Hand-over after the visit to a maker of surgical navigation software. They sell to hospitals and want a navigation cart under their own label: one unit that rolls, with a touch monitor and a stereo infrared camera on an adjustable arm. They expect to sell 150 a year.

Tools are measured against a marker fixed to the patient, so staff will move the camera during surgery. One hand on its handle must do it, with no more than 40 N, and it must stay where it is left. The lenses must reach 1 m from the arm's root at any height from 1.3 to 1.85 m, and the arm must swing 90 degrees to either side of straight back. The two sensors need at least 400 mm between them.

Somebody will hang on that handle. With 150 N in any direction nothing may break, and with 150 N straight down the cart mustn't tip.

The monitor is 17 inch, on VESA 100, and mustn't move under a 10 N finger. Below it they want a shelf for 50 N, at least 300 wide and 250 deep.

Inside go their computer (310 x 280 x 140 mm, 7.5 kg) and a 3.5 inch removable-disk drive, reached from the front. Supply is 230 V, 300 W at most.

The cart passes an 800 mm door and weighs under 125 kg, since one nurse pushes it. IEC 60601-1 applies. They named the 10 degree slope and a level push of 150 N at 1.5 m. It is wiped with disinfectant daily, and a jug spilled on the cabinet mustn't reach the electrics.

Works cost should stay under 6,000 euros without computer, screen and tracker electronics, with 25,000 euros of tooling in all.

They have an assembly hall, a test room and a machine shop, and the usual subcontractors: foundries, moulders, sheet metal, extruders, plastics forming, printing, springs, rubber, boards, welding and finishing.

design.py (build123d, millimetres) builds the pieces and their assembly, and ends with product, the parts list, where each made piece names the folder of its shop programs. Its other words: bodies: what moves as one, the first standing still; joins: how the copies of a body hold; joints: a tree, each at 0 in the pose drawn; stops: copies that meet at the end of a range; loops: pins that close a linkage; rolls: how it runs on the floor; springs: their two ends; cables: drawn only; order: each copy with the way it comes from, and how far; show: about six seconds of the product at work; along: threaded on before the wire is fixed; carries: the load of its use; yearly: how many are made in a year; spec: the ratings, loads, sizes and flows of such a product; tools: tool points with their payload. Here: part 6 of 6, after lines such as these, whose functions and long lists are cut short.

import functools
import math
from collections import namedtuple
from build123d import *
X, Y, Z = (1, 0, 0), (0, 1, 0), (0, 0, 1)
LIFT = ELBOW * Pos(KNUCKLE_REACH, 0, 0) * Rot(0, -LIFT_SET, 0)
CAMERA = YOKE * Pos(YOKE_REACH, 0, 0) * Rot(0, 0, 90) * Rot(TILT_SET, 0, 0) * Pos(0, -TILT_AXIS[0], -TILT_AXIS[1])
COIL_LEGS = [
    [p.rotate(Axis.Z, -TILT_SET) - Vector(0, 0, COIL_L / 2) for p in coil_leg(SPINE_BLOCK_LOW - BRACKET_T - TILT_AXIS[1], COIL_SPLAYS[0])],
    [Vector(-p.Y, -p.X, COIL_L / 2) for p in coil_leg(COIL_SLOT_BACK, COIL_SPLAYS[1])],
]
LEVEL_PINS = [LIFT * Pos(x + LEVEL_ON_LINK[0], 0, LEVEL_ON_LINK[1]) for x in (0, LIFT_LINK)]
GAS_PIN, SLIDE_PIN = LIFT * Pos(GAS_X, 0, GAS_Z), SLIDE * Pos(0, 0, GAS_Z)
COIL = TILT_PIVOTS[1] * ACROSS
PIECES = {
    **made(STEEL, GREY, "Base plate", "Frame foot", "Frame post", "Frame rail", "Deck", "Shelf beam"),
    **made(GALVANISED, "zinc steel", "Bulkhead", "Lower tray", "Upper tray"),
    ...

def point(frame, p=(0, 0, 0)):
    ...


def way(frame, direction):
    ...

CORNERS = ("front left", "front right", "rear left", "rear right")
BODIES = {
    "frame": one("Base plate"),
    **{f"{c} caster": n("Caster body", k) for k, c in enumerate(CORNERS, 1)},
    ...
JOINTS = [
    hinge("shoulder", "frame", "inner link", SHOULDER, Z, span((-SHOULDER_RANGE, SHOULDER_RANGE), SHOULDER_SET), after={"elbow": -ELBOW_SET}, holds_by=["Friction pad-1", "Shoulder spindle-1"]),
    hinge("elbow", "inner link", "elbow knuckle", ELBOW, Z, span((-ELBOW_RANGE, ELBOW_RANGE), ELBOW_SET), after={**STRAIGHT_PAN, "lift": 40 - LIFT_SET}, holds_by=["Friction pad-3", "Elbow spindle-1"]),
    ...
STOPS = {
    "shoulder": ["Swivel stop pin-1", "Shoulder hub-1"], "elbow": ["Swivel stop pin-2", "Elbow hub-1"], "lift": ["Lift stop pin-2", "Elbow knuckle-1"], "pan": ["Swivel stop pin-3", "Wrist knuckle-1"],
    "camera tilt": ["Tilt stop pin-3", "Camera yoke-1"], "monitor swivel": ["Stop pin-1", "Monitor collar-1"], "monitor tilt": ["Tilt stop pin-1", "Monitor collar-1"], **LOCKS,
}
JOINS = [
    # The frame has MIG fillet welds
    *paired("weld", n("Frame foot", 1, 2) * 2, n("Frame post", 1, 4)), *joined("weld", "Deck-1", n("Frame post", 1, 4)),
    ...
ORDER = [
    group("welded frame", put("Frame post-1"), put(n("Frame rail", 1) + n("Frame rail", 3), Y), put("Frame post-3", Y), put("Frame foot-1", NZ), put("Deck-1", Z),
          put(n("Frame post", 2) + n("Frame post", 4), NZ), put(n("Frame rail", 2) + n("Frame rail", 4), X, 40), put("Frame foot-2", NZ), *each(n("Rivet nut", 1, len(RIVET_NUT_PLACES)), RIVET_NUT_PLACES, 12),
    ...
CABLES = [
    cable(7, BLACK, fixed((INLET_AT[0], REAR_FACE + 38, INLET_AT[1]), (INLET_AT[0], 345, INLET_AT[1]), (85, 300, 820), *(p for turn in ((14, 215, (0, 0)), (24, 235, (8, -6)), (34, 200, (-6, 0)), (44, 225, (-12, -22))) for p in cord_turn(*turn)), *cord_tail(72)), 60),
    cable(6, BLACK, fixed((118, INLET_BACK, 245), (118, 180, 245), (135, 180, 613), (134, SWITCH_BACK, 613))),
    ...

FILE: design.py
product = {
    "name": "Surgical navigation cart with stereo camera arm and touch monitor",
    "yearly": 150,
    "pieces": PIECES,
    "bodies": BODIES,
    "joins": JOINS,
    "joints": JOINTS,
    "stops": [{"joint": j["name"], "at": end, "between": STOPS[j["name"]]} for j in JOINTS if j["name"] in STOPS for end in j["range"]],
    "loops": [
        {"between": ["levelling rod", "wrist"], "at": point(LEVEL_PINS[1]), "axis": way(LIFT, Y)},
        *({"between": [body, "spring slide"], "at": point(SLIDE_PIN), "axis": way(LIFT, Y)} for body in ("left strap", "right strap", "gas spring rod")),
    ],
    "springs": [{"copy": "Tilt balance spring-1", "from": ["yoke", point(COIL, COIL_LEGS[1][-1])], "to": ["camera", point(COIL, COIL_LEGS[0][-1])]}],
    "rolls": {"along": [0, -1, 0], "wheels": [[f"{c} wheel", f"Caster wheels-{k}"] for k, c in enumerate(CORNERS, 1)]},
    "cables": CABLES,
    "order": ORDER,
    "tools": [{"on": "Camera fascia-1", "at": point(CAMERA), "payload_kg": 0}],
    "carries": [{"on": ["Shelf-1"], "newtons": 50}],
    "spec": {"grams": 100000, "volts": 230, "watts": 300, "mates": [["Monitor chassis-1", "VESA 100"]]},
    "show": [
        {"move": {"roll": 250}, "seconds": 1},
        {"move": {"elbow": -40, "pan": -60}, "seconds": 1},
        {"move": {"lift": 83, "shoulder": 35}, "seconds": 1.5},
        {"move": {"elbow": 10, "pan": -75, "camera tilt": 30}, "seconds": 1.2},
        {"move": {"monitor swivel": 30, "monitor tilt": -10}, "seconds": 1},
        {"light": True, "seconds": 0.8},
    ],
}
